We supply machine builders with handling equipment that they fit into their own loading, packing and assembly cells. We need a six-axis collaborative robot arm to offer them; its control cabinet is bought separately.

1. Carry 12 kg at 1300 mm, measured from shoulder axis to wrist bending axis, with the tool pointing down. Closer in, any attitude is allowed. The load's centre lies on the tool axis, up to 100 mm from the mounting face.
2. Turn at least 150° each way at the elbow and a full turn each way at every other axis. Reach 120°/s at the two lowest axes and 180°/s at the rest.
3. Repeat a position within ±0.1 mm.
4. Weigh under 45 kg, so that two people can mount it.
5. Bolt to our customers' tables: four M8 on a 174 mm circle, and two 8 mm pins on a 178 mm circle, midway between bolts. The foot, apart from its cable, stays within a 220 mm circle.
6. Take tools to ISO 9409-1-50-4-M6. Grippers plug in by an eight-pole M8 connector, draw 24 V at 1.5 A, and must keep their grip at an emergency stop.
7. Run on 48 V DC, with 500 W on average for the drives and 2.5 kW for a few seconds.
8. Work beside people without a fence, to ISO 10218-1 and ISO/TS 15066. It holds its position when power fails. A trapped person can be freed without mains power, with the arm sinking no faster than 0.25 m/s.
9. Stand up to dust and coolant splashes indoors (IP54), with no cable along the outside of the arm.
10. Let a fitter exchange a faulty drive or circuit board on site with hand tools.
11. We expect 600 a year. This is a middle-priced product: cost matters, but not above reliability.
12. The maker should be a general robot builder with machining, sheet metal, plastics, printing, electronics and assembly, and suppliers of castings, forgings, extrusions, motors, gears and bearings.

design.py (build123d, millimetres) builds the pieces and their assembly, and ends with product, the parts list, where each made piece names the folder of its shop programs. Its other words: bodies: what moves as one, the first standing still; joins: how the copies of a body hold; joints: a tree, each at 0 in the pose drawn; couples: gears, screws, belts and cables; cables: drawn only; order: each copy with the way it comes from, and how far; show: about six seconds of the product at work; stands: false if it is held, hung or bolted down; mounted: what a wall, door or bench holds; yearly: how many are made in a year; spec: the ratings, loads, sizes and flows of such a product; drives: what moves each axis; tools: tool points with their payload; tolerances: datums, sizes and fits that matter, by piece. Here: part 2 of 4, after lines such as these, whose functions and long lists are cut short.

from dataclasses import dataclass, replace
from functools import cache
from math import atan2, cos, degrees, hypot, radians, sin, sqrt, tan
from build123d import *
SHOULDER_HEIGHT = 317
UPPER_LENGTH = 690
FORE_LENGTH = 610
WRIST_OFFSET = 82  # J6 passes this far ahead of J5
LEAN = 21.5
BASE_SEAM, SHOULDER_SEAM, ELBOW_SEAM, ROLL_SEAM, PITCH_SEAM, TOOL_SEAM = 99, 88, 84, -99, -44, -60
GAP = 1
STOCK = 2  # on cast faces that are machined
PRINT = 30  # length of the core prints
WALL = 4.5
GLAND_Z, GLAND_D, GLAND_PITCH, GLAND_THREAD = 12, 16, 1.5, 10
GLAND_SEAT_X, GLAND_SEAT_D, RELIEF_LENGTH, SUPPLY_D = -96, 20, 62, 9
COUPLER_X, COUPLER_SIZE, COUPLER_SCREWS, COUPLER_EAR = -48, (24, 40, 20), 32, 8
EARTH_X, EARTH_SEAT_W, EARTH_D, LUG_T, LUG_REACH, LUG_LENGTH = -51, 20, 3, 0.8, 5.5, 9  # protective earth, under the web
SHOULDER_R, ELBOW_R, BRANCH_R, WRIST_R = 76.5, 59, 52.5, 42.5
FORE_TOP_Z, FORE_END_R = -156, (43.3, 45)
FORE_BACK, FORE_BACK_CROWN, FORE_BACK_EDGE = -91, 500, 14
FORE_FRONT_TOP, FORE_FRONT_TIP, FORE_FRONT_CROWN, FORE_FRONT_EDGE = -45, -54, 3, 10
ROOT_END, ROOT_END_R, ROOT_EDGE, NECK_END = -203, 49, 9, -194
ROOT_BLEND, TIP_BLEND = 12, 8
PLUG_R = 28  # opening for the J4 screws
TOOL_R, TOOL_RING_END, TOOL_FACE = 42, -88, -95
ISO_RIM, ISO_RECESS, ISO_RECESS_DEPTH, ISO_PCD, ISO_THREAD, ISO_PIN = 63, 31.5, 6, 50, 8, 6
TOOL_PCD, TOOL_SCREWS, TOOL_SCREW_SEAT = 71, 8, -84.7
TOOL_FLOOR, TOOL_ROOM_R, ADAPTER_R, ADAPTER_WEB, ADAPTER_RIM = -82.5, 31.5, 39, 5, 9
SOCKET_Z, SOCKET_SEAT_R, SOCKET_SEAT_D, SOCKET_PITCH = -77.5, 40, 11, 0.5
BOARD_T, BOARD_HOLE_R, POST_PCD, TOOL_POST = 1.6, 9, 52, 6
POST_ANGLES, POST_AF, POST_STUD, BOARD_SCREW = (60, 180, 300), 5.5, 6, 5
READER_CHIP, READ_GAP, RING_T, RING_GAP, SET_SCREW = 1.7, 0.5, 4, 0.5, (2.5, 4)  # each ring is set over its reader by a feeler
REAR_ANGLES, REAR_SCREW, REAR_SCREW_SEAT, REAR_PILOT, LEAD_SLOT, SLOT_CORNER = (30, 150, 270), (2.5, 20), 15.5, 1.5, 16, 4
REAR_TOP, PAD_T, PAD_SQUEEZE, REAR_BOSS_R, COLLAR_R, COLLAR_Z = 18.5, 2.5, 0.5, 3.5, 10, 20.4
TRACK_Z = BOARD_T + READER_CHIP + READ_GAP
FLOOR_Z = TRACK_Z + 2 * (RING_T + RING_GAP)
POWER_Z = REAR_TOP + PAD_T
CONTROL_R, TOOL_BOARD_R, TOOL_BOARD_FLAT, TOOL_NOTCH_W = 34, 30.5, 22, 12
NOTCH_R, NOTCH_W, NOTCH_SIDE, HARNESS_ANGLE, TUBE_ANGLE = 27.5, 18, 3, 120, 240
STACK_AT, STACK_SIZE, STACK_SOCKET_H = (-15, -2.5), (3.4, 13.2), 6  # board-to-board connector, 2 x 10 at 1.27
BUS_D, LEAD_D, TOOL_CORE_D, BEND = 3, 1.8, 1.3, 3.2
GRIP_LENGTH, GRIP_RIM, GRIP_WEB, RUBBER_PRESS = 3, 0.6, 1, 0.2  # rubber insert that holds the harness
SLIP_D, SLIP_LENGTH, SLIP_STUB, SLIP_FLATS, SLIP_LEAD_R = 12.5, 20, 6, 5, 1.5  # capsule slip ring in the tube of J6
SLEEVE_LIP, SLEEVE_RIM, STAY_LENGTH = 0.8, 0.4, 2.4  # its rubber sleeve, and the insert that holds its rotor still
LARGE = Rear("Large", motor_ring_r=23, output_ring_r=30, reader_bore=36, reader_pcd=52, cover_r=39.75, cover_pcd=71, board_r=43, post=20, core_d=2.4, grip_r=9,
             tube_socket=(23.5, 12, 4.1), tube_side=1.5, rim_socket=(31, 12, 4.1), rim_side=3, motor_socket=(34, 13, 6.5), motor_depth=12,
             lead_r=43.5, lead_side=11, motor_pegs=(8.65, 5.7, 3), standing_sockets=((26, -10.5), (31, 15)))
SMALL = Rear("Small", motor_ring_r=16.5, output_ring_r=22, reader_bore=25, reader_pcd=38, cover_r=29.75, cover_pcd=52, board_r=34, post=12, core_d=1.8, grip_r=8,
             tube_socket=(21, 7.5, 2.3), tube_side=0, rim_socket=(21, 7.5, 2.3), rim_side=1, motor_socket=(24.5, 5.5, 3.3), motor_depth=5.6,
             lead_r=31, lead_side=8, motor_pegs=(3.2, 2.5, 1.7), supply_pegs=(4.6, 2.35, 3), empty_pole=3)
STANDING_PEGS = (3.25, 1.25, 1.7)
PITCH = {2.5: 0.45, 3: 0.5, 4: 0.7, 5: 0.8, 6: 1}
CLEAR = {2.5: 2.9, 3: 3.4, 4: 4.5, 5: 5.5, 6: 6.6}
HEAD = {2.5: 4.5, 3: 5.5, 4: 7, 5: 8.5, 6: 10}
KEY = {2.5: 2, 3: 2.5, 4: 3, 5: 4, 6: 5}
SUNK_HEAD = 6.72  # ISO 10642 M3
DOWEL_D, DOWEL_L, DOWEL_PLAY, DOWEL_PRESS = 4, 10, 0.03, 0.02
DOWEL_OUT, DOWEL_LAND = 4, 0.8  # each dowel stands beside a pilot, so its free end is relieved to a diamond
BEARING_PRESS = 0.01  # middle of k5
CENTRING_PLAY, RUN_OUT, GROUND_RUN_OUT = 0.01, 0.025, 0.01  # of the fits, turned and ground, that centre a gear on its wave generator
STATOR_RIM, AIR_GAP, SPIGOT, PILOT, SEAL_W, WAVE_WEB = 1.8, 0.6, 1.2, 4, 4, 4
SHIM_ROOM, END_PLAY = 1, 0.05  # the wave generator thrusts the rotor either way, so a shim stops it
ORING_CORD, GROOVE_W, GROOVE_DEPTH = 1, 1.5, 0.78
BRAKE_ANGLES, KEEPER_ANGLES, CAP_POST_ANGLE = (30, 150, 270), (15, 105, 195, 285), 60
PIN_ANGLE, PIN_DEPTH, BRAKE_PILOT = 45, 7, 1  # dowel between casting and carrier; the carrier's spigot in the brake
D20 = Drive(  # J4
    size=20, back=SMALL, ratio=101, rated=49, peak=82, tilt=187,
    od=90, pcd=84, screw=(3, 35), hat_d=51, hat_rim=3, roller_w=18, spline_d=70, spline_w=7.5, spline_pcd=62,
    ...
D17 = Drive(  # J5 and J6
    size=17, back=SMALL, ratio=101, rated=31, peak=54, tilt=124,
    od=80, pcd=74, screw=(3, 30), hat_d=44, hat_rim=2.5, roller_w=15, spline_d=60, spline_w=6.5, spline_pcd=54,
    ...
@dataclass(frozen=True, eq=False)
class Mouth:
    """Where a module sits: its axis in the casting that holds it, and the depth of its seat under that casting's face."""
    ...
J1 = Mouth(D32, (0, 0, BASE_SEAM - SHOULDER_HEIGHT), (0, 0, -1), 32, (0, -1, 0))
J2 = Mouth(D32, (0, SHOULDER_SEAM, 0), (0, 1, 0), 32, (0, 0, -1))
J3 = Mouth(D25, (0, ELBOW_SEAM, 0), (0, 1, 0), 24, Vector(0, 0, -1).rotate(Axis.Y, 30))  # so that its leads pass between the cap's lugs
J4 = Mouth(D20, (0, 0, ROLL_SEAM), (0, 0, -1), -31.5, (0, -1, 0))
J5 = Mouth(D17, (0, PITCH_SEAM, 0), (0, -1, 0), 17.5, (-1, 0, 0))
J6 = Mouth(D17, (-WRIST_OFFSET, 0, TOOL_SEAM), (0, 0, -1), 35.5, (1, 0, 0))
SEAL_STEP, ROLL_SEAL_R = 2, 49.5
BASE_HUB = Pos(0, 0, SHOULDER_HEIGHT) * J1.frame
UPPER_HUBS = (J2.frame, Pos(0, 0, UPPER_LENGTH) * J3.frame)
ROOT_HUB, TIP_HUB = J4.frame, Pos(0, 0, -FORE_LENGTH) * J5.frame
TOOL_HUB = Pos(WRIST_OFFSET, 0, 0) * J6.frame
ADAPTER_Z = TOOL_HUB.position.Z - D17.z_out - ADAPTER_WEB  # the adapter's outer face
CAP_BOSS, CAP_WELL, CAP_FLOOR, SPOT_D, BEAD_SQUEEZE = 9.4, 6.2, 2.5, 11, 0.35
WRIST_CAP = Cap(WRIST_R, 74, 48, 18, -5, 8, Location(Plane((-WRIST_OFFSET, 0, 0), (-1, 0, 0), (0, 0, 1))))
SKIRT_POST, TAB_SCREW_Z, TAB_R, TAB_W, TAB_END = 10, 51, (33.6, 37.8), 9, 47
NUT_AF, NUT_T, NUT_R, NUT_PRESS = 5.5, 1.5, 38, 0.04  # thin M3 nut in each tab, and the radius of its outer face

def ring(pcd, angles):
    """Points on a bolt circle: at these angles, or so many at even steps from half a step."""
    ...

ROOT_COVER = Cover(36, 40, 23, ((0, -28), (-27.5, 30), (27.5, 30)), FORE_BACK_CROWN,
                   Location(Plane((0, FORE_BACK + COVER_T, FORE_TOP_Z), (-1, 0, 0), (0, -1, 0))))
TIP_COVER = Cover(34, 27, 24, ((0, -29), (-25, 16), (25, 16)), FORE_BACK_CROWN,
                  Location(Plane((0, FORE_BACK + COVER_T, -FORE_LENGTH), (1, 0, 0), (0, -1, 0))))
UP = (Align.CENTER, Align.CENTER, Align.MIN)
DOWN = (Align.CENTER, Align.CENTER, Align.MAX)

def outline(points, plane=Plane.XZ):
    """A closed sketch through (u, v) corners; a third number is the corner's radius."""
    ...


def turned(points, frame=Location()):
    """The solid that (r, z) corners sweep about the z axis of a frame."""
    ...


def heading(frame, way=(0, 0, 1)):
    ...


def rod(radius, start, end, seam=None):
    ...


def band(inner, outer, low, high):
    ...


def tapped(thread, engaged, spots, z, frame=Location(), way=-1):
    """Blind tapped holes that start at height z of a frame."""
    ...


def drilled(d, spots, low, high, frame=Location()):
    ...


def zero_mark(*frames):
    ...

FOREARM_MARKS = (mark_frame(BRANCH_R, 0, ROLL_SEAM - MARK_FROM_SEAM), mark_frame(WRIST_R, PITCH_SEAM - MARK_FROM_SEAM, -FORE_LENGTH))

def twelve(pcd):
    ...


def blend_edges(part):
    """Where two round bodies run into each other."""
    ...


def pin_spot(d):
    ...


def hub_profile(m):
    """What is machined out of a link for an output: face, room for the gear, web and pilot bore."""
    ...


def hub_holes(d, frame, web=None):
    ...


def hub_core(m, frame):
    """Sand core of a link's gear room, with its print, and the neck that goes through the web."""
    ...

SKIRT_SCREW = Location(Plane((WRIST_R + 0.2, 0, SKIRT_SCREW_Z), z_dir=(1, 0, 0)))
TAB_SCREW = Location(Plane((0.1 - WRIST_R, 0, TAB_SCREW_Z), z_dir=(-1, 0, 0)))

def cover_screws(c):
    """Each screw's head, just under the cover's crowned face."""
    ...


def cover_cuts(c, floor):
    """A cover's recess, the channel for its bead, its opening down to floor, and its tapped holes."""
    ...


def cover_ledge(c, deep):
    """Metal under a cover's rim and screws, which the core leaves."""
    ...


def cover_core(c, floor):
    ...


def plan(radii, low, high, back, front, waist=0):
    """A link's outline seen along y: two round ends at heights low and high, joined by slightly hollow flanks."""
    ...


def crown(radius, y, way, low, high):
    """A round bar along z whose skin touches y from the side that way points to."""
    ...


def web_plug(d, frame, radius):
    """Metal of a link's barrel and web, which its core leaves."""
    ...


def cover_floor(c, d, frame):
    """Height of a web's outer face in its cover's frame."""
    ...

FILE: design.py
@cache
def fore_beam(wall=0):
    """The beam with its neck; wall gives the room inside, which has no neck."""
    def side(x, sag):
        front = [(FORE_FRONT_TOP - wall - sag, NECK_END + sag), (FORE_FRONT_TIP - wall - sag, -FORE_LENGTH), (FORE_FRONT_TIP - 2 - wall - sag, -FORE_LENGTH - 90)]
        neck = [(FORE_FRONT_TOP - wall - sag + 2.2, -90)] if wall else [(-12, -90), (-12, NECK_END + sag), (*front[0], 14)]
        return outline([(-100, -90), *neck, front[2], (-100, -FORE_LENGTH - 90)], Plane.YZ.offset(x))

    with BuildPart() as beam:
        loft([side(-60, FORE_FRONT_CROWN), side(0, 0), side(60, FORE_FRONT_CROWN)])
        add(plan([r - wall for r in FORE_END_R], -FORE_LENGTH, FORE_TOP_Z, -100, 0), mode=Mode.INTERSECT)
        add(crown(FORE_BACK_CROWN, FORE_BACK + wall, 1, -FORE_LENGTH - 90, 0), mode=Mode.INTERSECT)
        fillet(beam.faces().sort_by(Axis.Y)[0].edges(), FORE_BACK_EDGE - wall)
        front = [e for e in beam.edges() if -65 < e.bounding_box().min.Y < -20]
        fillet([e for e in front if wall or e.center().Z < NECK_END + 9 and (abs(e.center().X) > 35 or e.center().Z < -FORE_LENGTH - 20)], FORE_FRONT_EDGE - wall)
    return beam.part


@cache
def fore_skin():
    top, stub = ROLL_SEAM - GAP / 2 + STOCK, PITCH_SEAM - GAP / 2 + STOCK
    with BuildPart() as skin:
        add(fore_beam())
        revolve(outline([(0, top + 1.5), (BRANCH_R, top), (BRANCH_R, top - 28, 300), (ROOT_END_R, ROOT_END + 1, ROOT_EDGE), (0, ROOT_END - 1)], Plane.YZ), Axis.Z)
        on_root = lambda p: ROOT_END_R - ROOT_EDGE < hypot(p.X, p.Y) < BRANCH_R + 0.1 and p.Z > ROOT_END - 1 and p.Y < -12
        fillet([e for e in blend_edges(skin) if on_root(e @ 0.5)], ROOT_BLEND)
        with Locations((0, 0, -FORE_LENGTH)):
            add(turned([(0, FORE_BACK + 20), (WRIST_R, FORE_BACK + 20), (WRIST_R, stub), (0, stub + 1.5)], Location(Plane((0, 0, 0), (0, 0, -1), (0, 1, 0)))))
        fillet([e for e in blend_edges(skin) if abs(hypot((e @ 0.5).X, (e @ 0.5).Z + FORE_LENGTH) - WRIST_R) < 0.01], TIP_BLEND)
    return skin.part


@cache
def fore_core():
    under, floor = ROOT_HUB.position.Z - D20.z_out - D20.web - STOCK, ROOT_END + WALL
    with BuildPart() as core:
        add(fore_beam(WALL))
        add(rod(J4.hub_room + WALL - 0.5, (0, 0, ROLL_SEAM), (0, 0, under)), mode=Mode.SUBTRACT)
        add([web_plug(D17, TIP_HUB, FORE_END_R[0] + 1), cover_ledge(ROOT_COVER, 3), cover_ledge(TIP_COVER, 2.5)], mode=Mode.SUBTRACT)
        add([hub_core(J4, ROOT_HUB), hub_core(J5, TIP_HUB)])
        add([cover_core(ROOT_COVER, -6), cover_core(TIP_COVER, cover_floor(TIP_COVER, D17, TIP_HUB) + STOCK + 2)])
        revolve(outline([(0, under - 0.3), (42, under + 1.2, 3), (42, floor + 0.6, 5), (PLUG_R, floor), (PLUG_R, ROOT_END - PRINT), (0, ROOT_END - PRINT - 1)]), Axis.Z)
        with BuildSketch(Plane.XZ.offset(30)):  # cable way from the root into the beam
            with Locations((0, (under + floor) / 2 + 0.8)):
                Ellipse(18, 6.2)
        extrude(amount=32)
    return core.part


BACK_FACE_R = 27  # seat of the J4 screws under the root's web


def make_forearm():
    with BuildPart() as arm:
        add(fore_skin())
        add(fore_core(), mode=Mode.SUBTRACT)
        add([turned(hub_profile(J4), ROOT_HUB), *hub_holes(D20, ROOT_HUB)], mode=Mode.SUBTRACT)
        add(drilled(2 * BACK_FACE_R, [(0, 0)], D20.z_out + D20.web, D20.z_out + D20.web + 5, ROOT_HUB), mode=Mode.SUBTRACT)
        add([turned(hub_profile(J5), TIP_HUB), *hub_holes(D17, TIP_HUB)], mode=Mode.SUBTRACT)
        add(cover_cuts(ROOT_COVER, -5) + cover_cuts(TIP_COVER, cover_floor(TIP_COVER, D17, TIP_HUB)), mode=Mode.SUBTRACT)
        add(zero_mark(*FOREARM_MARKS), mode=Mode.SUBTRACT)
    return arm.part


# ================================================================ tool end
def adapter_profile():
    top, pilot, inner = ADAPTER_Z + ADAPTER_RIM, D17.pilot_d / 2, TOOL_ROOM_R + 0.5
    web, rim = ADAPTER_Z + ADAPTER_WEB, ADAPTER_R - 0.02
    return [(pilot, ADAPTER_Z), (rim - 0.5, ADAPTER_Z), (rim, ADAPTER_Z + 0.5), (rim, top), (inner, top), (inner, web), (pilot + 0.5, web), (pilot, web - 0.5)]


TOOL_POST_ANGLES, TOOL_PIN = (0, 135, 225), [(TOOL_PCD / 2, 0)]  # the dowel lies in line with the flange's pin hole


def make_tool_adapter():
    with BuildPart() as adapter:
        revolve(outline(adapter_profile()), Axis.Z)
        add(hub_holes(D17, TOOL_HUB, ADAPTER_WEB), mode=Mode.SUBTRACT)
        add(drilled(3, ring(TOOL_PCD, TOOL_SCREWS) + ring(POST_PCD, TOOL_POST_ANGLES), ADAPTER_Z, ADAPTER_Z + ADAPTER_RIM), mode=Mode.SUBTRACT)
        add(drilled(DOWEL_D - DOWEL_PRESS, TOOL_PIN, ADAPTER_Z, ADAPTER_Z + ADAPTER_RIM), mode=Mode.SUBTRACT)
    return adapter.part


def tool_profile():
    top, rim, recess = TOOL_SEAM - GAP / 2, ISO_RIM / 2, ISO_RECESS / 2
    return [(0, TOOL_FACE + ISO_RECESS_DEPTH), (recess, TOOL_FACE + ISO_RECESS_DEPTH), (recess, TOOL_FACE + 0.5), (recess + 0.5, TOOL_FACE),
            (rim - 0.5, TOOL_FACE), (rim, TOOL_FACE + 0.5), (rim, TOOL_RING_END), (TOOL_R - 2, TOOL_RING_END), (TOOL_R, TOOL_RING_END + 2), (TOOL_R, top),
            (ADAPTER_R + 0.4, top), (ADAPTER_R, top - 0.4), (ADAPTER_R, ADAPTER_Z), (TOOL_ROOM_R, ADAPTER_Z), (TOOL_ROOM_R, TOOL_FLOOR), (0, TOOL_FLOOR)]


SOCKET = Location(Plane((-SOCKET_SEAT_R, 0, SOCKET_Z), z_dir=(-1, 0, 0)))


def make_tool_flange():
    with BuildPart() as flange:
        revolve(outline(tool_profile()), Axis.Z)
        add(tapped(6, ISO_THREAD - 2, ring(ISO_PCD, 4), TOOL_FACE, way=1), mode=Mode.SUBTRACT)
        add(drilled(ISO_PIN, [(ISO_PCD / 2, 0)], TOOL_FACE, TOOL_FACE + ISO_THREAD), mode=Mode.SUBTRACT)
        spots = ring(TOOL_PCD, TOOL_SCREWS)
        add(drilled(CLEAR[3], spots, TOOL_RING_END, ADAPTER_Z) + drilled(6, spots, TOOL_RING_END - 1, TOOL_SCREW_SEAT), mode=Mode.SUBTRACT)
        add(drilled(DOWEL_D + DOWEL_PLAY, TOOL_PIN, ADAPTER_Z - DOWEL_OUT - 1.5, ADAPTER_Z), mode=Mode.SUBTRACT)
        add(drilled(SOCKET_SEAT_D, [(0, 0)], 0, 5, SOCKET) + drilled(8, [(0, 0)], -11, 1, SOCKET), mode=Mode.SUBTRACT)
    return flange.part


# ================================================================ drive module: made pieces
def shoulder_r(bearing):
    """A shaft's shoulder reaches only the inner ring."""
    return round(bearing[1] / 2 + 0.17 * (bearing[2] - bearing[1]), 1)


def lip_r(bearing):
    """A housing's shoulder reaches only the outer ring."""
    return round(bearing[2] / 2 - 0.17 * (bearing[2] - bearing[1]), 1)


def carrier_profile(d):
    skin, stator, seat, pocket = d.carrier_d / 2 - 0.04, d.stator_seat_r, d.rear[2] / 2, d.z_floor - d.rear[3] - SHIM_ROOM
    pilot, end = d.brake_pilot_r - 0.02, d.z_back - BRAKE_PILOT
    return [(lip_r(d.rear), end), (pilot - 0.3, end), (pilot, end + 0.3), (pilot, d.z_back), (skin - 1, d.z_back), (skin, d.z_back + 1), (skin, 0), (d.od / 2, 0), (d.od / 2, d.flange_t),
            (stator + 0.5, d.flange_t), (stator, d.flange_t - 0.5), (stator, d.z_stack), (d.room_r + 0.3, d.z_stack), (d.room_r + 0.3, d.z_floor),
            (seat + 0.3, d.z_floor), (seat, d.z_floor - 0.3), (seat, pocket), (lip_r(d.rear), pocket)]


def cap_post_frame(d):
    """The wrist cap's post stands radially on the carrier's rear wall."""
    return Rot(0, 0, CAP_POST_ANGLE) * Location(Plane((d.carrier_d / 2, 0, (d.z_floor + d.z_back) / 2), z_dir=(1, 0, 0)))


def make_carrier(d):
    keepers = ring(d.pcd, KEEPER_ANGLES)
    with BuildPart() as carrier:
        revolve(outline(carrier_profile(d)), Axis.Z)
        add(drilled(CLEAR[d.screw[0]], twelve(d.pcd), 0, d.flange_t) + drilled(DOWEL_D + DOWEL_PLAY, pin_spot(d), 0, d.flange_t), mode=Mode.SUBTRACT)
        add(drilled(CLEAR[d.keeper[0]], keepers, 0, d.flange_t) + drilled(HEAD[d.keeper[0]] + 0.5, keepers, -1, d.keeper[0] + 0.2), mode=Mode.SUBTRACT)
        add(drilled(3, ring(d.brake_pcd, BRAKE_ANGLES), d.z_back, d.z_floor) + drilled(d.lead_d + 1.5, [(d.lead_r, 0)], d.z_back, d.z_floor), mode=Mode.SUBTRACT)
        if d is D17:
            add(tapped(3, POST_STUD, [(0, 0)], 0, cap_post_frame(d)), mode=Mode.SUBTRACT)
    return carrier.part


def plate_fits(d):
    """Radii of a bearing plate's spigot in the carrier, and of its register in the flexspline's flange."""
    return d.stator_seat_r - CENTRING_PLAY / 2, d.hat_bore_r - CENTRING_PLAY / 2


def plate_profile(d):
    (spigot, register), seat, top = plate_fits(d), d.front[2] / 2, d.flange_t + d.front[3]
    boss = seat + 1.7
    return [(seat + 0.3, d.flange_t - 1.5), (spigot - 0.4, d.flange_t - 1.5), (spigot, d.flange_t - 1.1), (spigot, d.flange_t), (d.od / 2, d.flange_t),
            (d.od / 2, d.z_gear), (register, d.z_gear), (register, d.z_gear + SPIGOT - 0.3), (register - 0.3, d.z_gear + SPIGOT), (boss, d.z_gear + SPIGOT),
            (boss, max(top, d.z_gear + SPIGOT) + 1.2), (lip_r(d.front), max(top, d.z_gear + SPIGOT) + 1.2), (lip_r(d.front), top), (seat, top), (seat, d.flange_t - 1.2)]


def groove_r(d):
    return (d.oring_d + ORING_CORD) / 2


def make_bearing_plate(d):
    with BuildPart() as plate:
        revolve(outline(plate_profile(d)), Axis.Z)
        revolve(outline(band(groove_r(d) - GROOVE_W / 2, groove_r(d) + GROOVE_W / 2, d.z_gear - GROOVE_DEPTH, d.z_gear)), Axis.Z, mode=Mode.SUBTRACT)
        add(drilled(CLEAR[d.screw[0]], twelve(d.pcd), 0, d.z_gear) + drilled(CLEAR[d.keeper[0]], ring(d.pcd, KEEPER_ANGLES), 0, d.z_gear), mode=Mode.SUBTRACT)
    return plate.part


def shaft_profile(d):
    """From the encoder's end to the nose: ring seat, brake seat, rear bearing, magnet seat, collar, front bearing, nose."""
    bore, nose, front, rear, magnet = d.bore / 2, d.nose / 2, d.front[1] / 2, d.rear[1] / 2, d.rotor_bore / 2 - 0.02
    end, step, tip = d.z_brake - TRACK_Z - RING_T, d.z_brake + 0.5, d.z_spline - SPIGOT + SEAL_W + 0.5
    collar, past, lead = d.z_stack + d.stack + 2, d.z_floor - d.rear[3] - 0.5, d.flange_t + d.front[3] + 0.5
    under, tight = min(shoulder_r(d.rear), magnet), BEARING_PRESS / 2
    relief = [(under, d.z_floor), (under, d.z_floor + 1), (magnet - 0.3, d.z_floor + 1), (magnet, d.z_floor + 1.3)] if magnet - under > 0.5 else [(magnet, d.z_floor)]
    return [(bore, end), (nose - 0.32, end), (nose - 0.02, end + 0.3), (nose - 0.02, step), (rear - 0.5, step), (rear - 0.5, past - 0.5),
            (rear + tight, past), (rear + tight, d.z_floor), *relief, (magnet, collar), (shoulder_r(d.front), collar), (shoulder_r(d.front), d.flange_t),
            (front + tight, d.flange_t), (front + tight, lead), (front - 0.2, lead + 0.5), (front - 0.2, d.z_wave), (nose, d.z_wave), (nose, tip - 0.8), (nose - 0.4, tip), (bore, tip)]


def make_rotor_shaft(d):
    with BuildPart() as shaft:
        revolve(outline(shaft_profile(d)), Axis.Z)
        with Locations(*[(0, k * (d.flats / 2 + 5), d.z_back) for k in (-1, 1)]):  # flats that drive the brake disc
            Box(40, 10, d.brake_t + 0.5, align=DOWN, mode=Mode.SUBTRACT)
        add(tapped(d.wave_screw[0], d.wave_screw[1] - WAVE_WEB, ring(d.wave_pcd, 4), d.z_wave), mode=Mode.SUBTRACT)
    return shaft.part


def tube_end(d):
    return d.z_out + PILOT - 2


def output_profile(d):
    back, rim, top = d.z_spline - SPIGOT, d.z_spline + d.out_rim, d.z_out + PILOT
    register, pilot, seal, tube, bore = d.register / 2 - 0.02, d.pilot_d / 2 - 0.02, d.seal_d / 2, d.tube[0] / 2 + 0.015, d.tube[1] / 2
    return [(seal + 0.3, back), (register - 0.3, back), (register, back + 0.3), (register, d.z_spline), (d.spline_d / 2, d.z_spline), (d.spline_d / 2, rim),
            (d.hub_d / 2, rim), (d.hub_d / 2, d.z_out - 0.4), (d.hub_d / 2 - 0.4, d.z_out), (pilot, d.z_out), (pilot, top - 0.5), (pilot - 0.5, top),
            (bore + 1, top), (bore, top - 1), (bore, tube_end(d)), (tube, tube_end(d)), (tube, back + SEAL_W + 1.5), (seal - 1, back + SEAL_W + 1.5),
            (seal - 1, back + SEAL_W), (seal, back + SEAL_W), (seal, back + 0.3)]


def make_output_flange(d):
    """Flange sealant on the spline's face, and thread lock in the through holes, keep the gear's grease in"""
    with BuildPart() as flange:
        revolve(outline(output_profile(d)), Axis.Z)
        add(drilled(CLEAR[d.spline_screw[0]], twelve(d.spline_pcd), d.z_spline - 2, d.z_spline + d.out_rim), mode=Mode.SUBTRACT)
        add(drilled(d.link_screw[0], ring(d.link_pcd, d.link_count), d.z_spline - 2, d.z_out), mode=Mode.SUBTRACT)
        add(drilled(DOWEL_D - DOWEL_PRESS, [(d.link_pcd / 2, 0)], d.z_spline - 2, d.z_out), mode=Mode.SUBTRACT)
    return flange.part


def tube_r(d):
    """Turned all along, to slide in its bearing."""
    return d.tube[0] / 2 - 0.01


def tube_profile(d):
    outer, inner, low, high = tube_r(d), d.tube[1] / 2, d.z_tube, tube_end(d)
    return [(inner, low), (outer - 0.3, low), (outer, low + 0.3), (outer, high - 0.3), (outer - 0.3, high), (inner, high)]


def make_cable_tube(d):
    with BuildPart() as tube:
        revolve(outline(tube_profile(d)), Axis.Z)
    return tube.part


def rear_cover_profile(d):
    """From the brake's back: bore on the brake's pilot, floor, seat of the tube's bearing, seat of the cable grip, top."""
    r, bore, seat, pocket = d.back.cover_r, d.back.output_ring_r + REAR_PILOT + 0.02, (d.steady[2] - BEARING_PRESS) / 2, FLOOR_Z + d.steady[3]
    return [(bore + 0.3, 0), (r - 0.3, 0), (r, 0.3), (r, POWER_Z), (d.back.grip_r, POWER_Z), (d.back.grip_r, pocket + 0.5), (lip_r(d.steady), pocket + 0.5), (lip_r(d.steady), pocket),
            (seat, pocket), (seat, FLOOR_Z + 0.3), (seat + 0.3, FLOOR_Z), (bore, FLOOR_Z), (bore, 0.3)]


def lead_slot(back):
    """Way for the leads of motor, brake and reader."""
    with BuildSketch() as slot:
        with Locations((back.slot_r + 15, 0)):
            RectangleRounded(30, LEAD_SLOT, SLOT_CORNER)
    return slot.sketch


def make_rear_cover(d):
    """Centres the cable tube, shields the encoders, and takes the power board's heat."""
    posts, screws = ring(POST_PCD, POST_ANGLES), ring(d.back.cover_pcd, REAR_ANGLES)
    with BuildPart() as cover:
        revolve(outline(rear_cover_profile(d)), Axis.Z)
        with BuildSketch(Plane.XY.offset(REAR_TOP)):  # bed of the gap pad
            Circle(d.back.cover_r + 1)
            Circle(COLLAR_R, mode=Mode.SUBTRACT)
            with Locations(*posts):
                Circle(REAR_BOSS_R, mode=Mode.SUBTRACT)
        extrude(amount=PAD_T, mode=Mode.SUBTRACT)
        with Locations((0, 0, COLLAR_Z)):
            Cylinder(COLLAR_R + 1, PAD_T, align=UP, mode=Mode.SUBTRACT)
        extrude(lead_slot(d.back), POWER_Z, mode=Mode.SUBTRACT)
        add(tapped(3, POST_STUD - BOARD_T, posts, POWER_Z), mode=Mode.SUBTRACT)
        add(drilled(CLEAR[REAR_SCREW[0]], screws, 0, REAR_TOP) + drilled(HEAD[REAR_SCREW[0]] + 0.5, screws, REAR_SCREW_SEAT, REAR_TOP), mode=Mode.SUBTRACT)
    return cover.part


def make_joint_board(radius):
    """Bare board with a hole for the harness. The small ones have notches for the module's leads and for the cables to the next joint."""
    with BuildPart() as board:
        with BuildSketch():
            Circle(radius)
            Circle(BOARD_HOLE_R, mode=Mode.SUBTRACT)
            if radius < LARGE.board_r:
                with Locations(Pos(NOTCH_R + 15, 0), Rot(0, 0, HARNESS_ANGLE) * Pos(NOTCH_R + 15, NOTCH_SIDE)):
                    RectangleRounded(30, NOTCH_W, 1.5, mode=Mode.SUBTRACT)
            with Locations(*ring(POST_PCD, POST_ANGLES)):
                Circle(1.6, mode=Mode.SUBTRACT)
        extrude(amount=BOARD_T)
    return board.part


def make_power_board(back):
    with BuildPart() as board:
        add(make_joint_board(back.board_r))
        behind, side, d = back.motor_pegs
        add(drilled(d, [(back.motor_socket[0] - behind, k * side) for k in (-1, 1)], 0, BOARD_T), mode=Mode.SUBTRACT)
        if back.supply_pegs:
            behind, side, d = back.supply_pegs
            add(drilled(d, [(back.tube_socket[0] + behind, back.tube_side)], 0, BOARD_T, Rot(0, 0, TUBE_ANGLE)), mode=Mode.SUBTRACT)
            add(drilled(d, [(back.rim_socket[0] - behind, back.rim_side + k * side) for k in (-1, 1)], 0, BOARD_T, Rot(0, 0, HARNESS_ANGLE)), mode=Mode.SUBTRACT)
        for (mouth, beside), angle, way in zip(back.standing_sockets, (TUBE_ANGLE, HARNESS_ANGLE), (1, -1)):
            behind, side, d = STANDING_PEGS
            add(drilled(d, [(mouth + way * behind, beside + k * side) for k in (-1, 1)], 0, BOARD_T, Rot(0, 0, angle)), mode=Mode.SUBTRACT)
    return board.part


def make_tool_board():
    with BuildPart() as board:
        with BuildSketch():
            Circle(TOOL_BOARD_R)
            Circle(BOARD_HOLE_R, mode=Mode.SUBTRACT)
            with Locations((-TOOL_BOARD_FLAT - 15, 0)):
                RectangleRounded(30, TOOL_NOTCH_W, 1.5, mode=Mode.SUBTRACT)
            with Locations(*ring(POST_PCD, TOOL_POST_ANGLES)):
                Circle(1.6, mode=Mode.SUBTRACT)
        extrude(amount=BOARD_T)
    return board.part


# ================================================================ drive module: bought units
def roller(d):
    """Radius, height and half diagonal of the crossed rollers."""
    r = d.spline_d / 2 - 0.5
    half = round(0.2 * d.roller_w, 1)
    return r, d.z_gear + d.hat_rim + half + 2.5, half


def make_roller_outer(d):
    r, z, half = roller(d)
    low = d.z_gear + d.hat_rim
    with BuildPart() as outer:
        revolve(outline([(r + 0.6, low), (d.od / 2, low), (d.od / 2, d.z_ring), (r + 0.6, d.z_ring), (r + 0.6, z + half - 0.5), (r + half + 0.1, z), (r + 0.6, z - half + 0.5)]), Axis.Z)
        add(drilled(CLEAR[d.screw[0]], twelve(d.pcd), low, d.z_ring) + drilled(d.keeper[0], ring(d.pcd, KEEPER_ANGLES), low, low + 9), mode=Mode.SUBTRACT)
    return outer.part


def make_roller_inner(d):
    r, z, half = roller(d)
    low, top, bore = d.z_gear + d.hat_rim + 0.8, d.z_ring + 0.5, d.hat_d / 2 + 1
    with BuildPart() as inner:
        revolve(outline([(bore, low), (r + 0.4, low), (r + 0.4, z - half + 0.4), (r + half, z), (r + 0.4, z + half - 0.4), (r + 0.4, top), (bore, top)]), Axis.Z)
        add(drilled(d.spline_screw[0], twelve(d.spline_pcd), top - 8, top), mode=Mode.SUBTRACT)
    return inner.part


def make_flexspline(d):
    register, hat, top, rim = d.hat_bore_r, d.hat_d / 2, d.z_spline - SPIGOT - 0.8, d.z_gear + d.hat_rim
    with BuildPart() as flexspline:
        revolve(outline([(register, d.z_gear), (d.od / 2, d.z_gear), (d.od / 2, rim), (hat - 0.2, rim), (hat - 0.2, d.z_ring), (hat, d.z_ring), (hat, top),
                         (hat - 0.6, top), (hat - 0.6, rim - 0.7), (register, rim - 0.7)]), Axis.Z)
        add(drilled(CLEAR[d.screw[0]], twelve(d.pcd), 0, rim) + drilled(CLEAR[d.keeper[0]], ring(d.pcd, KEEPER_ANGLES), 0, rim), mode=Mode.SUBTRACT)
    return flexspline.part

def make_circular_spline(d):
    low, bore, step = d.z_ring + 0.5, d.hat_d / 2 + 0.1, d.z_spline - SPIGOT - 0.4
    with BuildPart() as spline:
        revolve(outline([(bore, low), (d.spline_d / 2, low), (d.spline_d / 2, d.z_spline), (d.register / 2, d.z_spline), (d.register / 2, step), (bore, step)]), Axis.Z)
        add(drilled(CLEAR[d.spline_screw[0]], twelve(d.spline_pcd), low, d.z_spline), mode=Mode.SUBTRACT)
    return spline.part


def make_wave_generator(d):
    bore, cam, web, top = (d.nose + CENTRING_PLAY) / 2, d.hat_d / 2 - 0.7, d.z_wave + WAVE_WEB, d.z_spline - SPIGOT - 0.8
    hub = d.wave_pcd / 2 + HEAD[d.wave_screw[0]] / 2 + 0.6
    with BuildPart() as wave:
        revolve(outline([(bore, d.z_wave), (hub + 1, d.z_wave), (hub + 1, d.z_ring + 0.5), (cam, d.z_ring + 0.5), (cam, top), (hub, top), (hub, web), (bore, web)]), Axis.Z)
        revolve(outline(band(cam - 0.14 * cam, cam - 0.05 * cam, top - 1, top)), Axis.Z, mode=Mode.SUBTRACT)  # race of the flexible bearing
        add(drilled(CLEAR[d.wave_screw[0]], ring(d.wave_pcd, 4), d.z_wave, web), mode=Mode.SUBTRACT)
    return wave.part


def slots(d):
    inner, outer = d.gap_d / 2 + 1.5, d.room_r - 0.8
    return [Solid.make_box(outer - inner, 0.09 * d.gap_d, d.stack).moved(Rot(0, 0, a) * Pos(inner, -0.045 * d.gap_d, d.z_stack)) for a in range(0, 360, 20)]


def make_stator(d):
    with BuildPart() as stator:
        revolve(outline(band(d.gap_d / 2, d.stator_d / 2, d.z_stack, d.z_stack + d.stack)), Axis.Z)
        add(slots(d), mode=Mode.SUBTRACT)
    return stator.part


def make_windings(d):
    inner, outer = d.gap_d / 2 + 1.3, d.room_r - 0.3
    with BuildPart() as windings:
        for z, way in ((d.z_stack, -1), (d.z_stack + d.stack, 1)):
            end = z + way * d.coil
            revolve(outline([(inner, z), (outer, z), (outer, end - way), (outer - 1, end), (inner + 1, end), (inner, end - way)]), Axis.Z)
        add(slots(d))
    return windings.part


def make_magnet_ring(d):
    outer, inner = d.gap_d / 2 - AIR_GAP, d.rotor_bore / 2
    with BuildPart() as magnets:
        revolve(outline(band(inner, outer, d.z_stack - 2, d.z_stack + d.stack + 2)), Axis.Z)
        with Locations((0, 0, d.z_stack - 2)), PolarLocations(outer, 20):
            Box(4, 0.5, d.stack + 4, align=UP, mode=Mode.SUBTRACT)  # between the magnets
    return magnets.part


def make_bearing_ring(bearing, outer):
    """A ring of a sealed ball bearing; the inner one carries the row of balls."""
    _, bore, outside, width = bearing
    mid, ball, land = (bore + outside) / 4, 0.14 * (outside - bore), 0.075 * (outside - bore)
    with BuildPart() as race:
        revolve(outline(band(mid + land, outside / 2, 0, width) if outer else band(bore / 2, mid - land, 0, width)), Axis.Z)
        chamfer(race.edges().filter_by(lambda e: e.geom_type == GeomType.CIRCLE and abs(2 * e.radius - (outside if outer else bore)) < 0.01), 0.3)
        with Locations((0, 0, width / 2)):
            Torus(mid, ball + 0.04 * outer, mode=Mode.SUBTRACT if outer else Mode.ADD)
    return race.part


def make_bearing_shim(d):
    with BuildPart() as shim:
        revolve(outline(band(lip_r(d.rear), d.rear[2] / 2 - 0.15, 0, SHIM_ROOM - END_PLAY)), Axis.Z)
    return shim.part


def make_shaft_seal(d):
    lip, outer = d.nose / 2, d.seal_d / 2 + RUBBER_PRESS / 2
    with BuildPart() as seal:
        revolve(outline([(outer, 0), (outer, SEAL_W), (lip + 0.8, SEAL_W), (lip - 0.1, 1.2), (lip + 0.7, 0.8), (lip + 1.4, SEAL_W - 1), (outer - 1, SEAL_W - 1), (outer - 1, 0)]), Axis.Z)
    return seal.part


def make_cable_bush(d):
    """Keeps the harness off the edge of the output flange."""
    r, top = d.tube[1] / 2, d.z_out + PILOT
    with BuildPart() as bush:
        revolve(outline([(r - 0.8, top - 6), (r - 0.3, top - 6), (r + RUBBER_PRESS, top - 5), (r + RUBBER_PRESS, top), (r + 2, top), (r + 2, top + 1), (r - 0.8, top + 1, 0.9)]), Axis.Z)
    return bush.part


def beside(core_d):
    """The bus runs on a tube's axis, and the supply's cores so far beside it."""
    return (BUS_D + core_d) / 2 + GRIP_WEB


def grip_profile(radius, length):
    return [(0, -length), (radius - 0.4, -length), (radius + RUBBER_PRESS, 0.6 - length), (radius + RUBBER_PRESS, 0), (radius + GRIP_RIM, 0), (radius + GRIP_RIM, GRIP_RIM), (0, GRIP_RIM)]


def make_cable_grip(radius, m):
    """Slit plug that its bore squeezes onto the bus and the supply's cores. Its holes are drawn as the cables widen them"""
    with BuildPart() as grip:
        revolve(outline(grip_profile(radius, GRIP_LENGTH)), Axis.Z)
        with BuildSketch():
            Circle(m.bus_d / 2)
            with Locations((beside(m.core_d), 0)):
                SlotOverall(m.cores * m.core_d, m.core_d, rotation=90)
        extrude(amount=GRIP_LENGTH, both=True, mode=Mode.SUBTRACT)
    return grip.part


# The slip ring's z = 0 is the rear end of the tube, whose sleeve turns its housing. The stay in the rear cover holds its rotor by two flats.
SLIP_Z = FLOOR_Z + D17.steady[3]
SLIP_TOP = COLLAR_Z - SLIP_Z


def make_slip_housing():
    with BuildPart() as housing:
        Cylinder(SLIP_D / 2, SLIP_LENGTH, align=DOWN)
        chamfer(housing.edges().sort_by(Axis.Z)[0], 0.3)
        Cylinder(SLIP_STUB / 2 + 0.05, SLIP_LENGTH - 2, align=DOWN, mode=Mode.SUBTRACT)
    return housing.part


def make_slip_rotor():
    with BuildPart() as rotor:
        with BuildSketch():
            Circle(SLIP_STUB / 2)
            Rectangle(SLIP_STUB, SLIP_FLATS, mode=Mode.INTERSECT)
        extrude(amount=SLIP_TOP)
        Cylinder(SLIP_STUB / 2, SLIP_LENGTH - 2.5, align=DOWN)
    return rotor.part


def make_slip_sleeve():
    bore, inner, end = D17.tube[1] / 2, (SLIP_D - RUBBER_PRESS) / 2, -SLIP_LENGTH - SLEEVE_LIP
    with BuildPart() as sleeve:
        revolve(outline([(inner - SLEEVE_LIP, end), (bore - 0.4, end), (bore + RUBBER_PRESS / 2, end + 1), (bore + RUBBER_PRESS / 2, 0), (bore + GRIP_RIM, 0),
                         (bore + GRIP_RIM, SLEEVE_RIM), (inner, SLEEVE_RIM), (inner, -SLIP_LENGTH), (inner - SLEEVE_LIP, -SLIP_LENGTH)]), Axis.Z)
    return sleeve.part


def make_slip_stay():
    with BuildPart() as stay:
        revolve(outline(grip_profile(SMALL.grip_r, STAY_LENGTH)), Axis.Z)
        with BuildSketch():
            Circle((SLIP_STUB - RUBBER_PRESS) / 2)
            Rectangle(SLIP_STUB, SLIP_FLATS - RUBBER_PRESS, mode=Mode.INTERSECT)
        extrude(amount=STAY_LENGTH, both=True, mode=Mode.SUBTRACT)
    return stay.part


def make_gap_pad(back):
    """Drawn as it is cut: the board squeezes it, and its pins sink into it."""
    with BuildPart() as pad:
        with BuildSketch():
            Circle(back.cover_r)
            Circle(COLLAR_R + 0.5, mode=Mode.SUBTRACT)
            add(lead_slot(back), mode=Mode.SUBTRACT)
            with Locations(*ring(POST_PCD, POST_ANGLES)):
                Circle(REAR_BOSS_R + 0.5, mode=Mode.SUBTRACT)
        extrude(amount=PAD_T + PAD_SQUEEZE)
    return pad.part


def make_oring(d):
    with BuildPart() as oring:
        Torus(groove_r(d), ORING_CORD / 2)
    return oring.part


def make_gap_seal(outer, room):
    """Face seal of a joint gap: its back sits in a step, and its lip runs on the other link."""
    inner, lip, end = room + 0.1, (outer - room) / 3, SEAL_STEP + GAP + 0.4
    with BuildPart() as seal:
        revolve(outline([(inner, 0), (outer + RUBBER_PRESS, 0), (outer + RUBBER_PRESS, SEAL_STEP - 0.3), (outer - lip, SEAL_STEP - 0.3), (outer, end), (outer - lip, end), (inner, 1.2)]), Axis.Z)
    return seal.part


BRAKE_SCREW, DISC_Z, DISC_T, BRAKE_THREAD = 12, 2.2, 2.2, 6


def brake_holes(d):
    """Tapped holes in the brake's back, seen from the output: for the reader, and for the rear cover."""
    return ring(d.back.reader_pcd, [-a for a in POST_ANGLES]), ring(d.back.cover_pcd, [-a for a in REAR_ANGLES])


def make_brake_body(d):
    """A recess centres it on the carrier, and a raised ring on its back centres the reader and the rear cover."""
    bore, disc, seat, pilot = d.rear[1] / 2 + 0.5, d.brake_pcd / 2 - 3.2, d.z_back - 7, d.back.output_ring_r
    spots, (reader, cover) = ring(d.brake_pcd, BRAKE_ANGLES), brake_holes(d)
    with BuildPart() as body:
        revolve(outline(band(pilot + 0.02, pilot + REAR_PILOT, d.z_brake - REAR_PILOT, d.z_brake)), Axis.Z)
        with Locations((0, 0, d.z_brake)):
            Box(d.brake_d, LEAD_SLOT, REAR_PILOT, align=(Align.MIN, Align.CENTER, Align.MAX), mode=Mode.SUBTRACT)
        revolve(outline(band(bore, d.brake_d / 2, d.z_brake, d.z_back)), Axis.Z)
        revolve(outline(band(0, d.brake_pilot_r, d.z_back - BRAKE_PILOT - 0.3, d.z_back)), Axis.Z, mode=Mode.SUBTRACT)
        revolve(outline(band(0, disc, d.z_back - DISC_Z - DISC_T - 0.15, d.z_back - DISC_Z + 0.15)), Axis.Z, mode=Mode.SUBTRACT)
        add(drilled(CLEAR[3], spots, d.z_brake, d.z_back) + drilled(6, spots, d.z_brake - REAR_PILOT, seat), mode=Mode.SUBTRACT)
        add(drilled(3, reader, d.z_brake, d.z_brake + BRAKE_THREAD) + drilled(REAR_SCREW[0], cover, d.z_brake, d.z_brake + BRAKE_THREAD), mode=Mode.SUBTRACT)
        with Locations((d.lead_r - d.lead_d / 2 - 0.7, 0, d.z_brake)):  # way for the motor's leads
            Box(20, d.lead_d + 2, d.brake_t, align=(Align.MIN, Align.CENTER, Align.MIN), mode=Mode.SUBTRACT)
    return body.part


def make_brake_disc(d):
    with BuildPart() as disc:
        with BuildSketch(Plane.XY.offset(d.z_back - DISC_Z - DISC_T)):
            Circle(min(d.brake_pcd / 2 - 3.6, d.lead_r - d.lead_d / 2 - 1))
            with BuildSketch(mode=Mode.SUBTRACT):
                Circle(d.rear[1] / 2 - 0.45)
                Rectangle(60, d.flats + 0.06, mode=Mode.INTERSECT)
        extrude(amount=DISC_T)
    return disc.part


# The two encoder rings lie one inside the other, with their tracks toward the reader on the brake's back. A set screw holds each.
MOTOR_SET_Z, OUTPUT_SET_Z = TRACK_Z + RING_T / 2, TRACK_Z + RING_GAP + 1.5 * RING_T


def make_motor_ring(d):
    with BuildPart() as code:
        revolve(outline(band(d.nose / 2, d.back.motor_ring_r, TRACK_Z, TRACK_Z + RING_T)), Axis.Z)
        add(rod(SET_SCREW[0] / 2, (0, 0, MOTOR_SET_Z), (d.back.motor_ring_r + 1, 0, MOTOR_SET_Z)), mode=Mode.SUBTRACT)
    return code.part


def make_output_ring(d):
    tube, inner, outer, web = d.tube[0] / 2, d.back.motor_ring_r + 0.7, d.back.output_ring_r, TRACK_Z + RING_T + RING_GAP
    with BuildPart() as code:
        revolve(outline([(inner, TRACK_Z), (outer, TRACK_Z), (outer, web + RING_T), (tube, web + RING_T), (tube, web), (inner, web)]), Axis.Z)
        add(rod(SET_SCREW[0] / 2, (0, 0, OUTPUT_SET_Z), (outer + 1, 0, OUTPUT_SET_Z)), mode=Mode.SUBTRACT)
    return code.part


def make_reader(back):
    """One chip reads the motor's ring. Two opposite ones read the output's, so that its run-out cancels."""
    chips = [Rot(0, 0, a) * Pos(r - 2.2, 0, BOARD_T) for a, r in ((135, back.motor_ring_r), (90, back.output_ring_r), (270, back.output_ring_r))]
    with BuildPart() as reader:
        with BuildSketch():
            Circle(back.output_ring_r)
            Circle(back.reader_bore / 2, mode=Mode.SUBTRACT)
            with Locations(*ring(back.reader_pcd, POST_ANGLES)):
                Circle(1.6, mode=Mode.SUBTRACT)
        extrude(amount=BOARD_T)
        with Locations(*chips):
            Box(3, 6, READER_CHIP, align=UP)
    return reader.part


def make_stack_half(height):
    with BuildPart() as half:
        Box(*STACK_SIZE, height, align=UP)
    return half.part


# ================================================================ standard parts
def make_cap_screw(thread, length):
    with BuildPart() as screw:
        Cylinder(thread / 2, length, align=DOWN)
        Cylinder(HEAD[thread] / 2, thread, align=UP)
        with BuildSketch(Plane.XY.offset(thread)):
            RegularPolygon(KEY[thread] / 2, 6, major_radius=False)
        extrude(amount=-0.55 * thread, mode=Mode.SUBTRACT)
    return screw.part


def make_sunk_screw(length):
    with BuildPart() as screw:
        revolve(outline([(0, 0), (SUNK_HEAD / 2, 0), (1.5, 1.5 - SUNK_HEAD / 2), (1.5, -length), (0, -length)]), Axis.Z)
        with BuildSketch():
            RegularPolygon(1, 6, major_radius=False)
        extrude(amount=-1.3, mode=Mode.SUBTRACT)
    return screw.part


def make_button_screw(length):
    with BuildPart() as screw:
        revolve(outline([(0, 1.65), (1.3, 1.65), (2.85, 0.4), (2.85, 0), (1.5, 0), (1.5, -length), (0, -length)]), Axis.Z)
        with BuildSketch(Plane.XY.offset(1.65)):
            RegularPolygon(1, 6, major_radius=False)
        extrude(amount=-1.1, mode=Mode.SUBTRACT)
    return screw.part


def post_thread(length):
    return min(length - 1.5, 6)


def hexagon_bar(length):
    with BuildPart() as bar:
        Cylinder(0.59 * POST_AF, length, align=UP)
        chamfer(bar.edges().filter_by(GeomType.CIRCLE), 0.08 * POST_AF)
        with BuildSketch():
            RegularPolygon(POST_AF / 2, 6, major_radius=False, rotation=30)
        extrude(amount=length, mode=Mode.INTERSECT)
    return bar.part


def make_spacer(length):
    with BuildPart() as spacer:
        add(hexagon_bar(length))
        Cylinder(1.5, length, align=UP, mode=Mode.SUBTRACT)
    return spacer.part


def make_standoff(length):
    with BuildPart() as post:
        add(hexagon_bar(length))
        with Locations((0, 0, length)):
            Cylinder(1.5, post_thread(length), align=DOWN, mode=Mode.SUBTRACT)
        Cylinder(1.5 - 0.65 * PITCH[3], 1.5 * PITCH[3], align=DOWN)  # undercut
        with Locations((0, 0, -1.5 * PITCH[3])):
            Cylinder(1.5, POST_STUD - 1.5 * PITCH[3], align=DOWN)
        chamfer(post.edges().group_by(Axis.Z)[0], 0.6 * PITCH[3])
    return post.part


def make_set_screw():
    thread, length = SET_SCREW
    with BuildPart() as screw:
        Cylinder(thread / 2, length, align=DOWN)
        chamfer(screw.edges().sort_by(Axis.Z)[0], 0.3)
        with BuildSketch():
            RegularPolygon(0.65, 6, major_radius=False)
        extrude(amount=-1.5, mode=Mode.SUBTRACT)
    return screw.part


def make_dowel():
    """Its lands lie along y, across the line to the pilot."""
    r = DOWEL_D / 2
    with BuildPart() as dowel:
        revolve(outline([(0, 0), (r - 0.4, 0), (r, 0.4), (r, DOWEL_L - 0.4), (r - 0.4, DOWEL_L), (0, DOWEL_L)]), Axis.Z)
        with BuildSketch(Plane.XY.offset(DOWEL_L - DOWEL_OUT)):
            Circle(r + 1)
            with BuildSketch(mode=Mode.SUBTRACT):
                land = sqrt(r * r - DOWEL_LAND ** 2 / 4)
                Polygon((r - 0.3, 0), (0, land * (r - 0.3) / (r - 0.3 - DOWEL_LAND / 2)), (0.3 - r, 0), (0, -land * (r - 0.3) / (r - 0.3 - DOWEL_LAND / 2)), align=None)
        extrude(amount=DOWEL_OUT, mode=Mode.SUBTRACT)
    return dowel.part


def make_thin_nut():
    with BuildPart() as nut:
        with BuildSketch():
            RegularPolygon(NUT_AF / 2, 6, major_radius=False)
            Circle(1.5, mode=Mode.SUBTRACT)
        extrude(amount=NUT_T)
    return nut.part


def make_insert():
    with BuildPart() as insert:
        revolve(outline(band(1.5, 2, -4, 0)), Axis.Z)
    return insert.part


def make_gland():
    """Round-bodied gland with a tapering bend relief."""
    bore = SUPPLY_D / 2
    with BuildPart() as gland:
        revolve(outline([(bore, -GLAND_THREAD), (GLAND_D / 2, -GLAND_THREAD), (GLAND_D / 2, 0), (GLAND_SEAT_D / 2 - 1, 0), (GLAND_SEAT_D / 2 - 1, 5), (7.5, 7),
                         (bore + 0.7, RELIEF_LENGTH), (bore, RELIEF_LENGTH)]), Axis.Z)
    return gland.part


def make_coupler():
    length, width, height = COUPLER_SIZE
    with BuildPart() as coupler:
        Box(length, width - 14, height, align=UP)
        Box(10, width, COUPLER_EAR, align=UP)
        add(drilled(3, [(0, k * COUPLER_SCREWS / 2) for k in (-1, 1)], 0, COUPLER_EAR), mode=Mode.SUBTRACT)
    return coupler.part


def make_earth_lug():
    with BuildPart() as lug:
        with BuildSketch():
            Circle(3)
            Rectangle(LUG_REACH, EARTH_D, align=(Align.MIN, Align.CENTER))
            Circle(1.6, mode=Mode.SUBTRACT)
        extrude(amount=LUG_T)
        with Locations((LUG_REACH, 0)):
            Cylinder(EARTH_D / 2 + 0.6, LUG_LENGTH, align=UP)
        with Locations((LUG_REACH, 0, LUG_LENGTH)):
            Cylinder(EARTH_D / 2, 3, align=DOWN, mode=Mode.SUBTRACT)
    return lug.part


def make_root_plug():
    with BuildPart() as plug:
        revolve(outline([(0, -1.5), (PLUG_R + 2, -1.2), (PLUG_R + 3, 0.1), (PLUG_R + 0.4, 0.1), (PLUG_R + 0.4, WALL + 0.1), (PLUG_R + 1.2, WALL + 0.1),
                         (PLUG_R - 0.5, WALL + 2.5), (PLUG_R - 2, WALL + 2.5), (PLUG_R - 2, 0.8), (0, 0.8)]), Axis.Z)
    return plug.part


def make_tool_socket():
    with BuildPart() as socket:
        revolve(outline([(0, -12), (4, -12), (4, 0), (5, 0), (5, 2.5), (3.5, 2.5), (3.5, -3), (2.7, -3), (2.7, 1.5), (0, 1.5)]), Axis.Z)
        add(drilled(0.7, ring(3.4, 7) + [(0, 0)], -2, 2), mode=Mode.SUBTRACT)
    return socket.part


# ================================================================ where the links stand
WORLD = Location()
SHOULDER = Pos(0, 0, SHOULDER_HEIGHT)
UPPER = SHOULDER * Rot(0, -LEAN, 0)
ELBOW = Pos((UPPER * Pos(0, 0, UPPER_LENGTH)).position)
WRIST = ELBOW * Pos(0, 0, -FORE_LENGTH)
TOOL = WRIST * Pos(-WRIST_OFFSET, 0, 0)
FLIP = Rot(180, 0, 0)


def xyz(v):
    return [round(k, 4) + 0.0 for k in Vector(v)]


@dataclass(frozen=True, eq=False)
class Module:
    """A drive module in the arm."""

    name: str
    mouth: Mouth
    housing: str
    housing_frame: Location
    link: str
    hub: Location
    carries_link: bool  # else the output stands on the link before it, and supply and bus come in by the tube
    limits: tuple
    speed: int
    core_d: float  # of the supply's cores in its tube
    cores: int = 3
    bus_d: float = BUS_D

    def __post_init__(self):
        z = self.__dict__
        z["drive"], z["back"], z["rotor"] = self.mouth.drive, self.mouth.drive.back, f"{self.name} rotor"
        z["seat"] = self.housing_frame * self.mouth.seat
        z["rear"] = behind_brake(self.drive, self.seat)
        z["out"] = heading(self.seat)
        z["parts"] = {}


def behind_brake(d, frame):
    return frame * Pos(0, 0, d.z_brake) * FLIP


FOLD = 180 - LEAN
M1 = Module("J1", J1, "shoulder", SHOULDER, "base", BASE_HUB, False, (-360, 360), 150, LARGE.core_d)
M2 = Module("J2", J2, "shoulder", SHOULDER, "upper arm", UPPER * UPPER_HUBS[0], True, (LEAN - 360, LEAN + 360), 150, LARGE.core_d)
M3 = Module("J3", J3, "elbow", ELBOW, "upper arm", UPPER * UPPER_HUBS[1], False, (FOLD - 165, FOLD + 165), 210, LARGE.core_d)
M4 = Module("J4", J4, "elbow", ELBOW, "forearm", ELBOW * ROOT_HUB, True, (-360, 360), 240, SMALL.core_d)
M5 = Module("J5", J5, "wrist", WRIST, "forearm", ELBOW * TIP_HUB, False, (-360, 360), 240, SMALL.core_d)
M6 = Module("J6", J6, "wrist", WRIST, "tool", TOOL * TOOL_HUB, True, (-360, 360), 240, TOOL_CORE_D, 2, LEAD_D)
MODULES = (M1, M2, M3, M4, M5, M6)
BURIED = (M1, M4)  # they lie under the second module of their casting

# ================================================================ copies, bodies, joins and the order of assembly
PLACES, BODIES, JOINS = {}, {"base": []}, []
X, Y, Z = Vector(1, 0, 0), Vector(0, 1, 0), Vector(0, 0, 1)


def place(name, body, *places):
    """Adds copies of a piece to a body, and gives their names."""
    before = PLACES.setdefault(name, [])
    copies = [f"{name}-{len(before) + k + 1}" for k in range(len(places))]
    before += places
    BODIES.setdefault(body, []).extend(copies)
    return copies


def put(copies, way=None, travel=30):
    return {"put": copies, "from": xyz(way), "travel": round(travel)} if way else {"put": copies}


def group(name, steps, way, travel):
    return [{"group": name, "steps": steps}, put([f"@{name}"], way, travel)]


def join(first, second, how):
    JOINS.append([first[0], second[0], how])
    return first


def on(frame, spots, z, turn=WORLD):
    return [frame * Pos(x, y, z) * turn for x, y in spots]


def screw_name(size):
    return f"Screw M{size[0]}x{size[1]}, thread lock"


def screws(size, body, frame, spots, z, turn=WORLD):
    return put(place(screw_name(size), body, *on(frame, spots, z, turn)), heading(frame * turn), size[1] + 25)


def bearing(m, kind, z, shaft):
    at = m.seat * Pos(0, 0, z)
    return join(place(f"Bearing {kind[0]} inner ring", m.rotor, at), shaft, "press") + place(f"Bearing {kind[0]} outer ring", m.housing, at)


def dowel(body, frame, holder, travel=15):
    """The frame lies where the dowel leaves its holder, with x away from the pilot."""
    return put(join(place("Dowel", body, frame * Pos(0, 0, DOWEL_OUT - DOWEL_L)), holder, "press"), heading(frame), travel)


def grip_name(radius, m):
    return f"Cable grip {2 * radius:g}x{m.core_d:g}"


def reader_name(back):
    return f"Encoder reader {2 * back.output_ring_r}"


def build_module(m):
    """The steps that make a module on the bench, up to its rear cover."""
    d, back, out, long = m.drive, m.back, m.out, m.drive.z_out - m.drive.z_tube + 20

    def part(name, body, frame):
        m.parts[name] = place(f"{name} {d.size}", body, frame)
        return m.parts[name]

    def code_ring(name, body, frame, bore, z):
        at = behind_brake(d, frame)
        screw = at * Location(Plane((bore / 2 + SET_SCREW[1], 0, z), z_dir=(1, 0, 0)))
        return [put(part(name, body, at), -out, 25), put(place("Set screw", body, screw), heading(screw), 20)]

    fixed = lambda name, z=0: part(name, m.housing, m.seat * Pos(0, 0, z))
    spinning = lambda name: part(name, m.rotor, m.seat)
    driven = lambda name, z=0: part(name, m.link, m.hub * Pos(0, 0, z))
    carrier, shaft, flange = fixed("Stator carrier"), spinning("Rotor shaft"), driven("Output flange")
    tube = join(driven("Cable tube"), flange, "glue")  # it cures once the rear cover has centred it
    cover, steady = part("Rear cover", m.housing, m.rear), m.rear * Pos(0, 0, FLOOR_Z)
    bush = [] if m is M6 else [put(join(driven("Cable bush"), flange, "press"), out, 10)]
    return [
        put(carrier),
        put(join(fixed("Stator"), carrier, "glue") + fixed("Windings"), out, 50),
        put(fixed("Bearing shim", d.z_floor - d.rear[3] - SHIM_ROOM), out, 60),
        *group(f"{m.name} rotor set", [
            put(shaft),
            put(join(spinning("Magnet ring"), shaft, "glue"), -out, 75),
            put(bearing(m, d.rear, d.z_floor - d.rear[3], shaft), -out, 40),
            put(bearing(m, d.front, d.flange_t, shaft), out, 60)], out, 90),
        put(fixed("Bearing plate"), out, 60),
        put(fixed("O-ring", d.z_gear - GROOVE_DEPTH + ORING_CORD / 2 - 0.1), out, 50),
        put(fixed("Flexspline") + fixed("Crossed roller outer ring") + driven("Crossed roller inner ring") + driven("Circular spline") + spinning("Wave generator"), out, 60),
        screws(d.wave_screw, m.rotor, m.seat, ring(d.wave_pcd, 4), d.z_wave + WAVE_WEB),
        screws(d.keeper, m.housing, m.seat, ring(d.pcd, KEEPER_ANGLES), d.keeper[0] + 0.2, FLIP),
        *group(f"{m.name} output set", [
            put(flange),
            put(join(driven("Shaft seal", d.z_spline - SPIGOT), flange, "press"), -out, 10),
            put(tube, -out, 25),
            *bush,
            dowel(m.link, m.hub * Pos(d.link_pcd / 2, 0, d.z_out), flange)], out, long),
        screws(d.spline_screw, m.link, m.hub, twelve(d.spline_pcd), d.z_spline + d.out_rim),
        put(fixed("Brake") + spinning("Brake disc"), -out, 50),
        screws((3, BRAKE_SCREW), m.housing, m.seat, ring(d.brake_pcd, BRAKE_ANGLES), d.z_back - 7, FLIP),
        put(place(reader_name(back), m.housing, m.rear), -out, 25),
        put(place("Board screw", m.housing, *on(m.rear, ring(back.reader_pcd, POST_ANGLES), BOARD_T)), -out, 25),
        *code_ring("Motor encoder ring", m.rotor, m.seat, d.nose, MOTOR_SET_Z),
        *code_ring("Output encoder ring", m.link, m.hub, 2 * tube_r(d), OUTPUT_SET_Z),
        *group(f"{m.name} rear cover", [
            put(cover),
            put(join(place(f"Bearing {d.steady[0]} outer ring", m.housing, steady), cover, "press") + place(f"Bearing {d.steady[0]} inner ring", m.link, steady), out, 25)], -out, 30),
        screws(REAR_SCREW, m.housing, m.rear, ring(back.cover_pcd, REAR_ANGLES), REAR_SCREW_SEAT)]


def build_boards(m):
    """The harness is threaded first. The supply and the motor are plugged in while the power board lies open, and the rest on top of the control board."""
    at, away, spots = lambda z: m.rear * Pos(0, 0, z), -m.out, ring(POST_PCD, POST_ANGLES)
    header_name, post_name = ("Long stack header", "Long standoff") if m.back is LARGE else ("Stack header", "Standoff")
    power, control = place(f"{m.back.name} power board", m.housing, at(POWER_Z)), place("Control board", m.housing, at(m.back.control_z))
    header = join(place(header_name, m.housing, at(POWER_Z + BOARD_T) * Pos(*STACK_AT)), power, "solder")
    socket = join(place("Stack socket", m.housing, at(m.back.control_z) * Pos(*STACK_AT) * FLIP), control, "solder")
    insert = "Slip ring stay" if m is M6 else grip_name(m.back.grip_r, m)
    return [put(join(place(insert, m.housing, at(COLLAR_Z) * Rot(0, 0, TUBE_ANGLE)), m.parts["Rear cover"], "press"), away, 15),
            put(join(place(f"{m.back.name} gap pad", m.housing, at(REAR_TOP)), m.parts["Rear cover"], "glue"), away, 15),
            *group(f"{m.name} power board", [put(power), put(header, away, 10)], away, 50),
            put(place(post_name, m.housing, *on(m.rear, spots, POWER_Z + BOARD_T)), away, 30),
            *group(f"{m.name} control board", [put(control), put(socket, m.out, 10)], away, 40),
            put(place("Board screw", m.housing, *on(m.rear, spots, m.back.control_z + BOARD_T)), away, 20)]


def fit_module(m, casting):
    """A module goes into its casting from the output side. J1 and J4 go in with their boards, and their cables plugged in.
    The other four get their boards from the cap's end, once the links are joined."""
    d = m.drive
    steps = [dowel(m.housing, m.seat * Rot(0, 0, PIN_ANGLE) * Pos(d.pin_r, 0, DOWEL_L - DOWEL_OUT - PIN_DEPTH + 0.5), casting, 60),
             *group(f"{m.name} module", build_module(m) + (build_boards(m) if m in BURIED else []), m.out, 170),
             screws(d.screw, m.housing, m.seat, twelve(d.pcd), d.z_ring)]
    if m.mouth.deep > 0:
        seal = place(f"Gap seal {d.size}", m.housing, m.seat * Pos(0, 0, m.mouth.deep - SEAL_STEP))
        steps.append(put(join(seal, casting, "press"), m.out, 50))
    return steps


def build_housing(name, frame, first, second):
    casting = place(f"{name.capitalize()} housing", name, frame)
    return [put(casting), *fit_module(first, casting), *fit_module(second, casting)]


def link_screws(m, web=None):
    d = m.drive
    return screws(d.link_screw, m.link, m.hub, ring(d.link_pcd, d.link_count), d.z_out + (web or d.web))


def fit_cover(name, c, body, frame):
    at = frame * c.frame
    bead = put(join(place(f"{name} seal", body, at), [f"{body.capitalize()}-1"], "glue")) | {"in_place": "poured"}
    return [bead, put(place(name, body, at), heading(at)), put(place("Cover screw", body, *[at * s for s in cover_screws(c)]), heading(at))]


def fit_cap(name, body, at, fixing, first=()):
    cap = place(f"{name} cap", body, at)
    bead = put(join(place(f"{name} cap seal", body, at), cap, "glue")) | {"in_place": "poured"}
    steps = group(f"{name} cap", [put(cap), bead, *[step(cap) for step in first]], heading(at), 90)
    return steps + [put(place("Cap screw", body, *[at * Pos(x, y, z + CAP_FLOOR) for x, y, z in fixing]), heading(at), 50)] * bool(fixing)


def fit_wrist_cap():
    at = WRIST * WRIST_CAP.frame
    # The insert is melted into the tab, which its screw then springs 0.7 out against the wall
    insert = lambda cap: put(join(place("Insert", "wrist", at * TAB_SCREW * Pos(0, 0, TAB_R[1] - 0.5 - WRIST_R + 0.1)), cap, "press"), X, 15)
    return [put(place("Skirt post", "wrist", M6.seat * cap_post_frame(D17)), -X, 25),
            *fit_cap("Wrist", "wrist", at, (), [insert]),
            put(place("Sunk screw", "wrist", at * SKIRT_SCREW), -X, 20), put(place("Sunk screw", "wrist", at * TAB_SCREW), X, 12)]
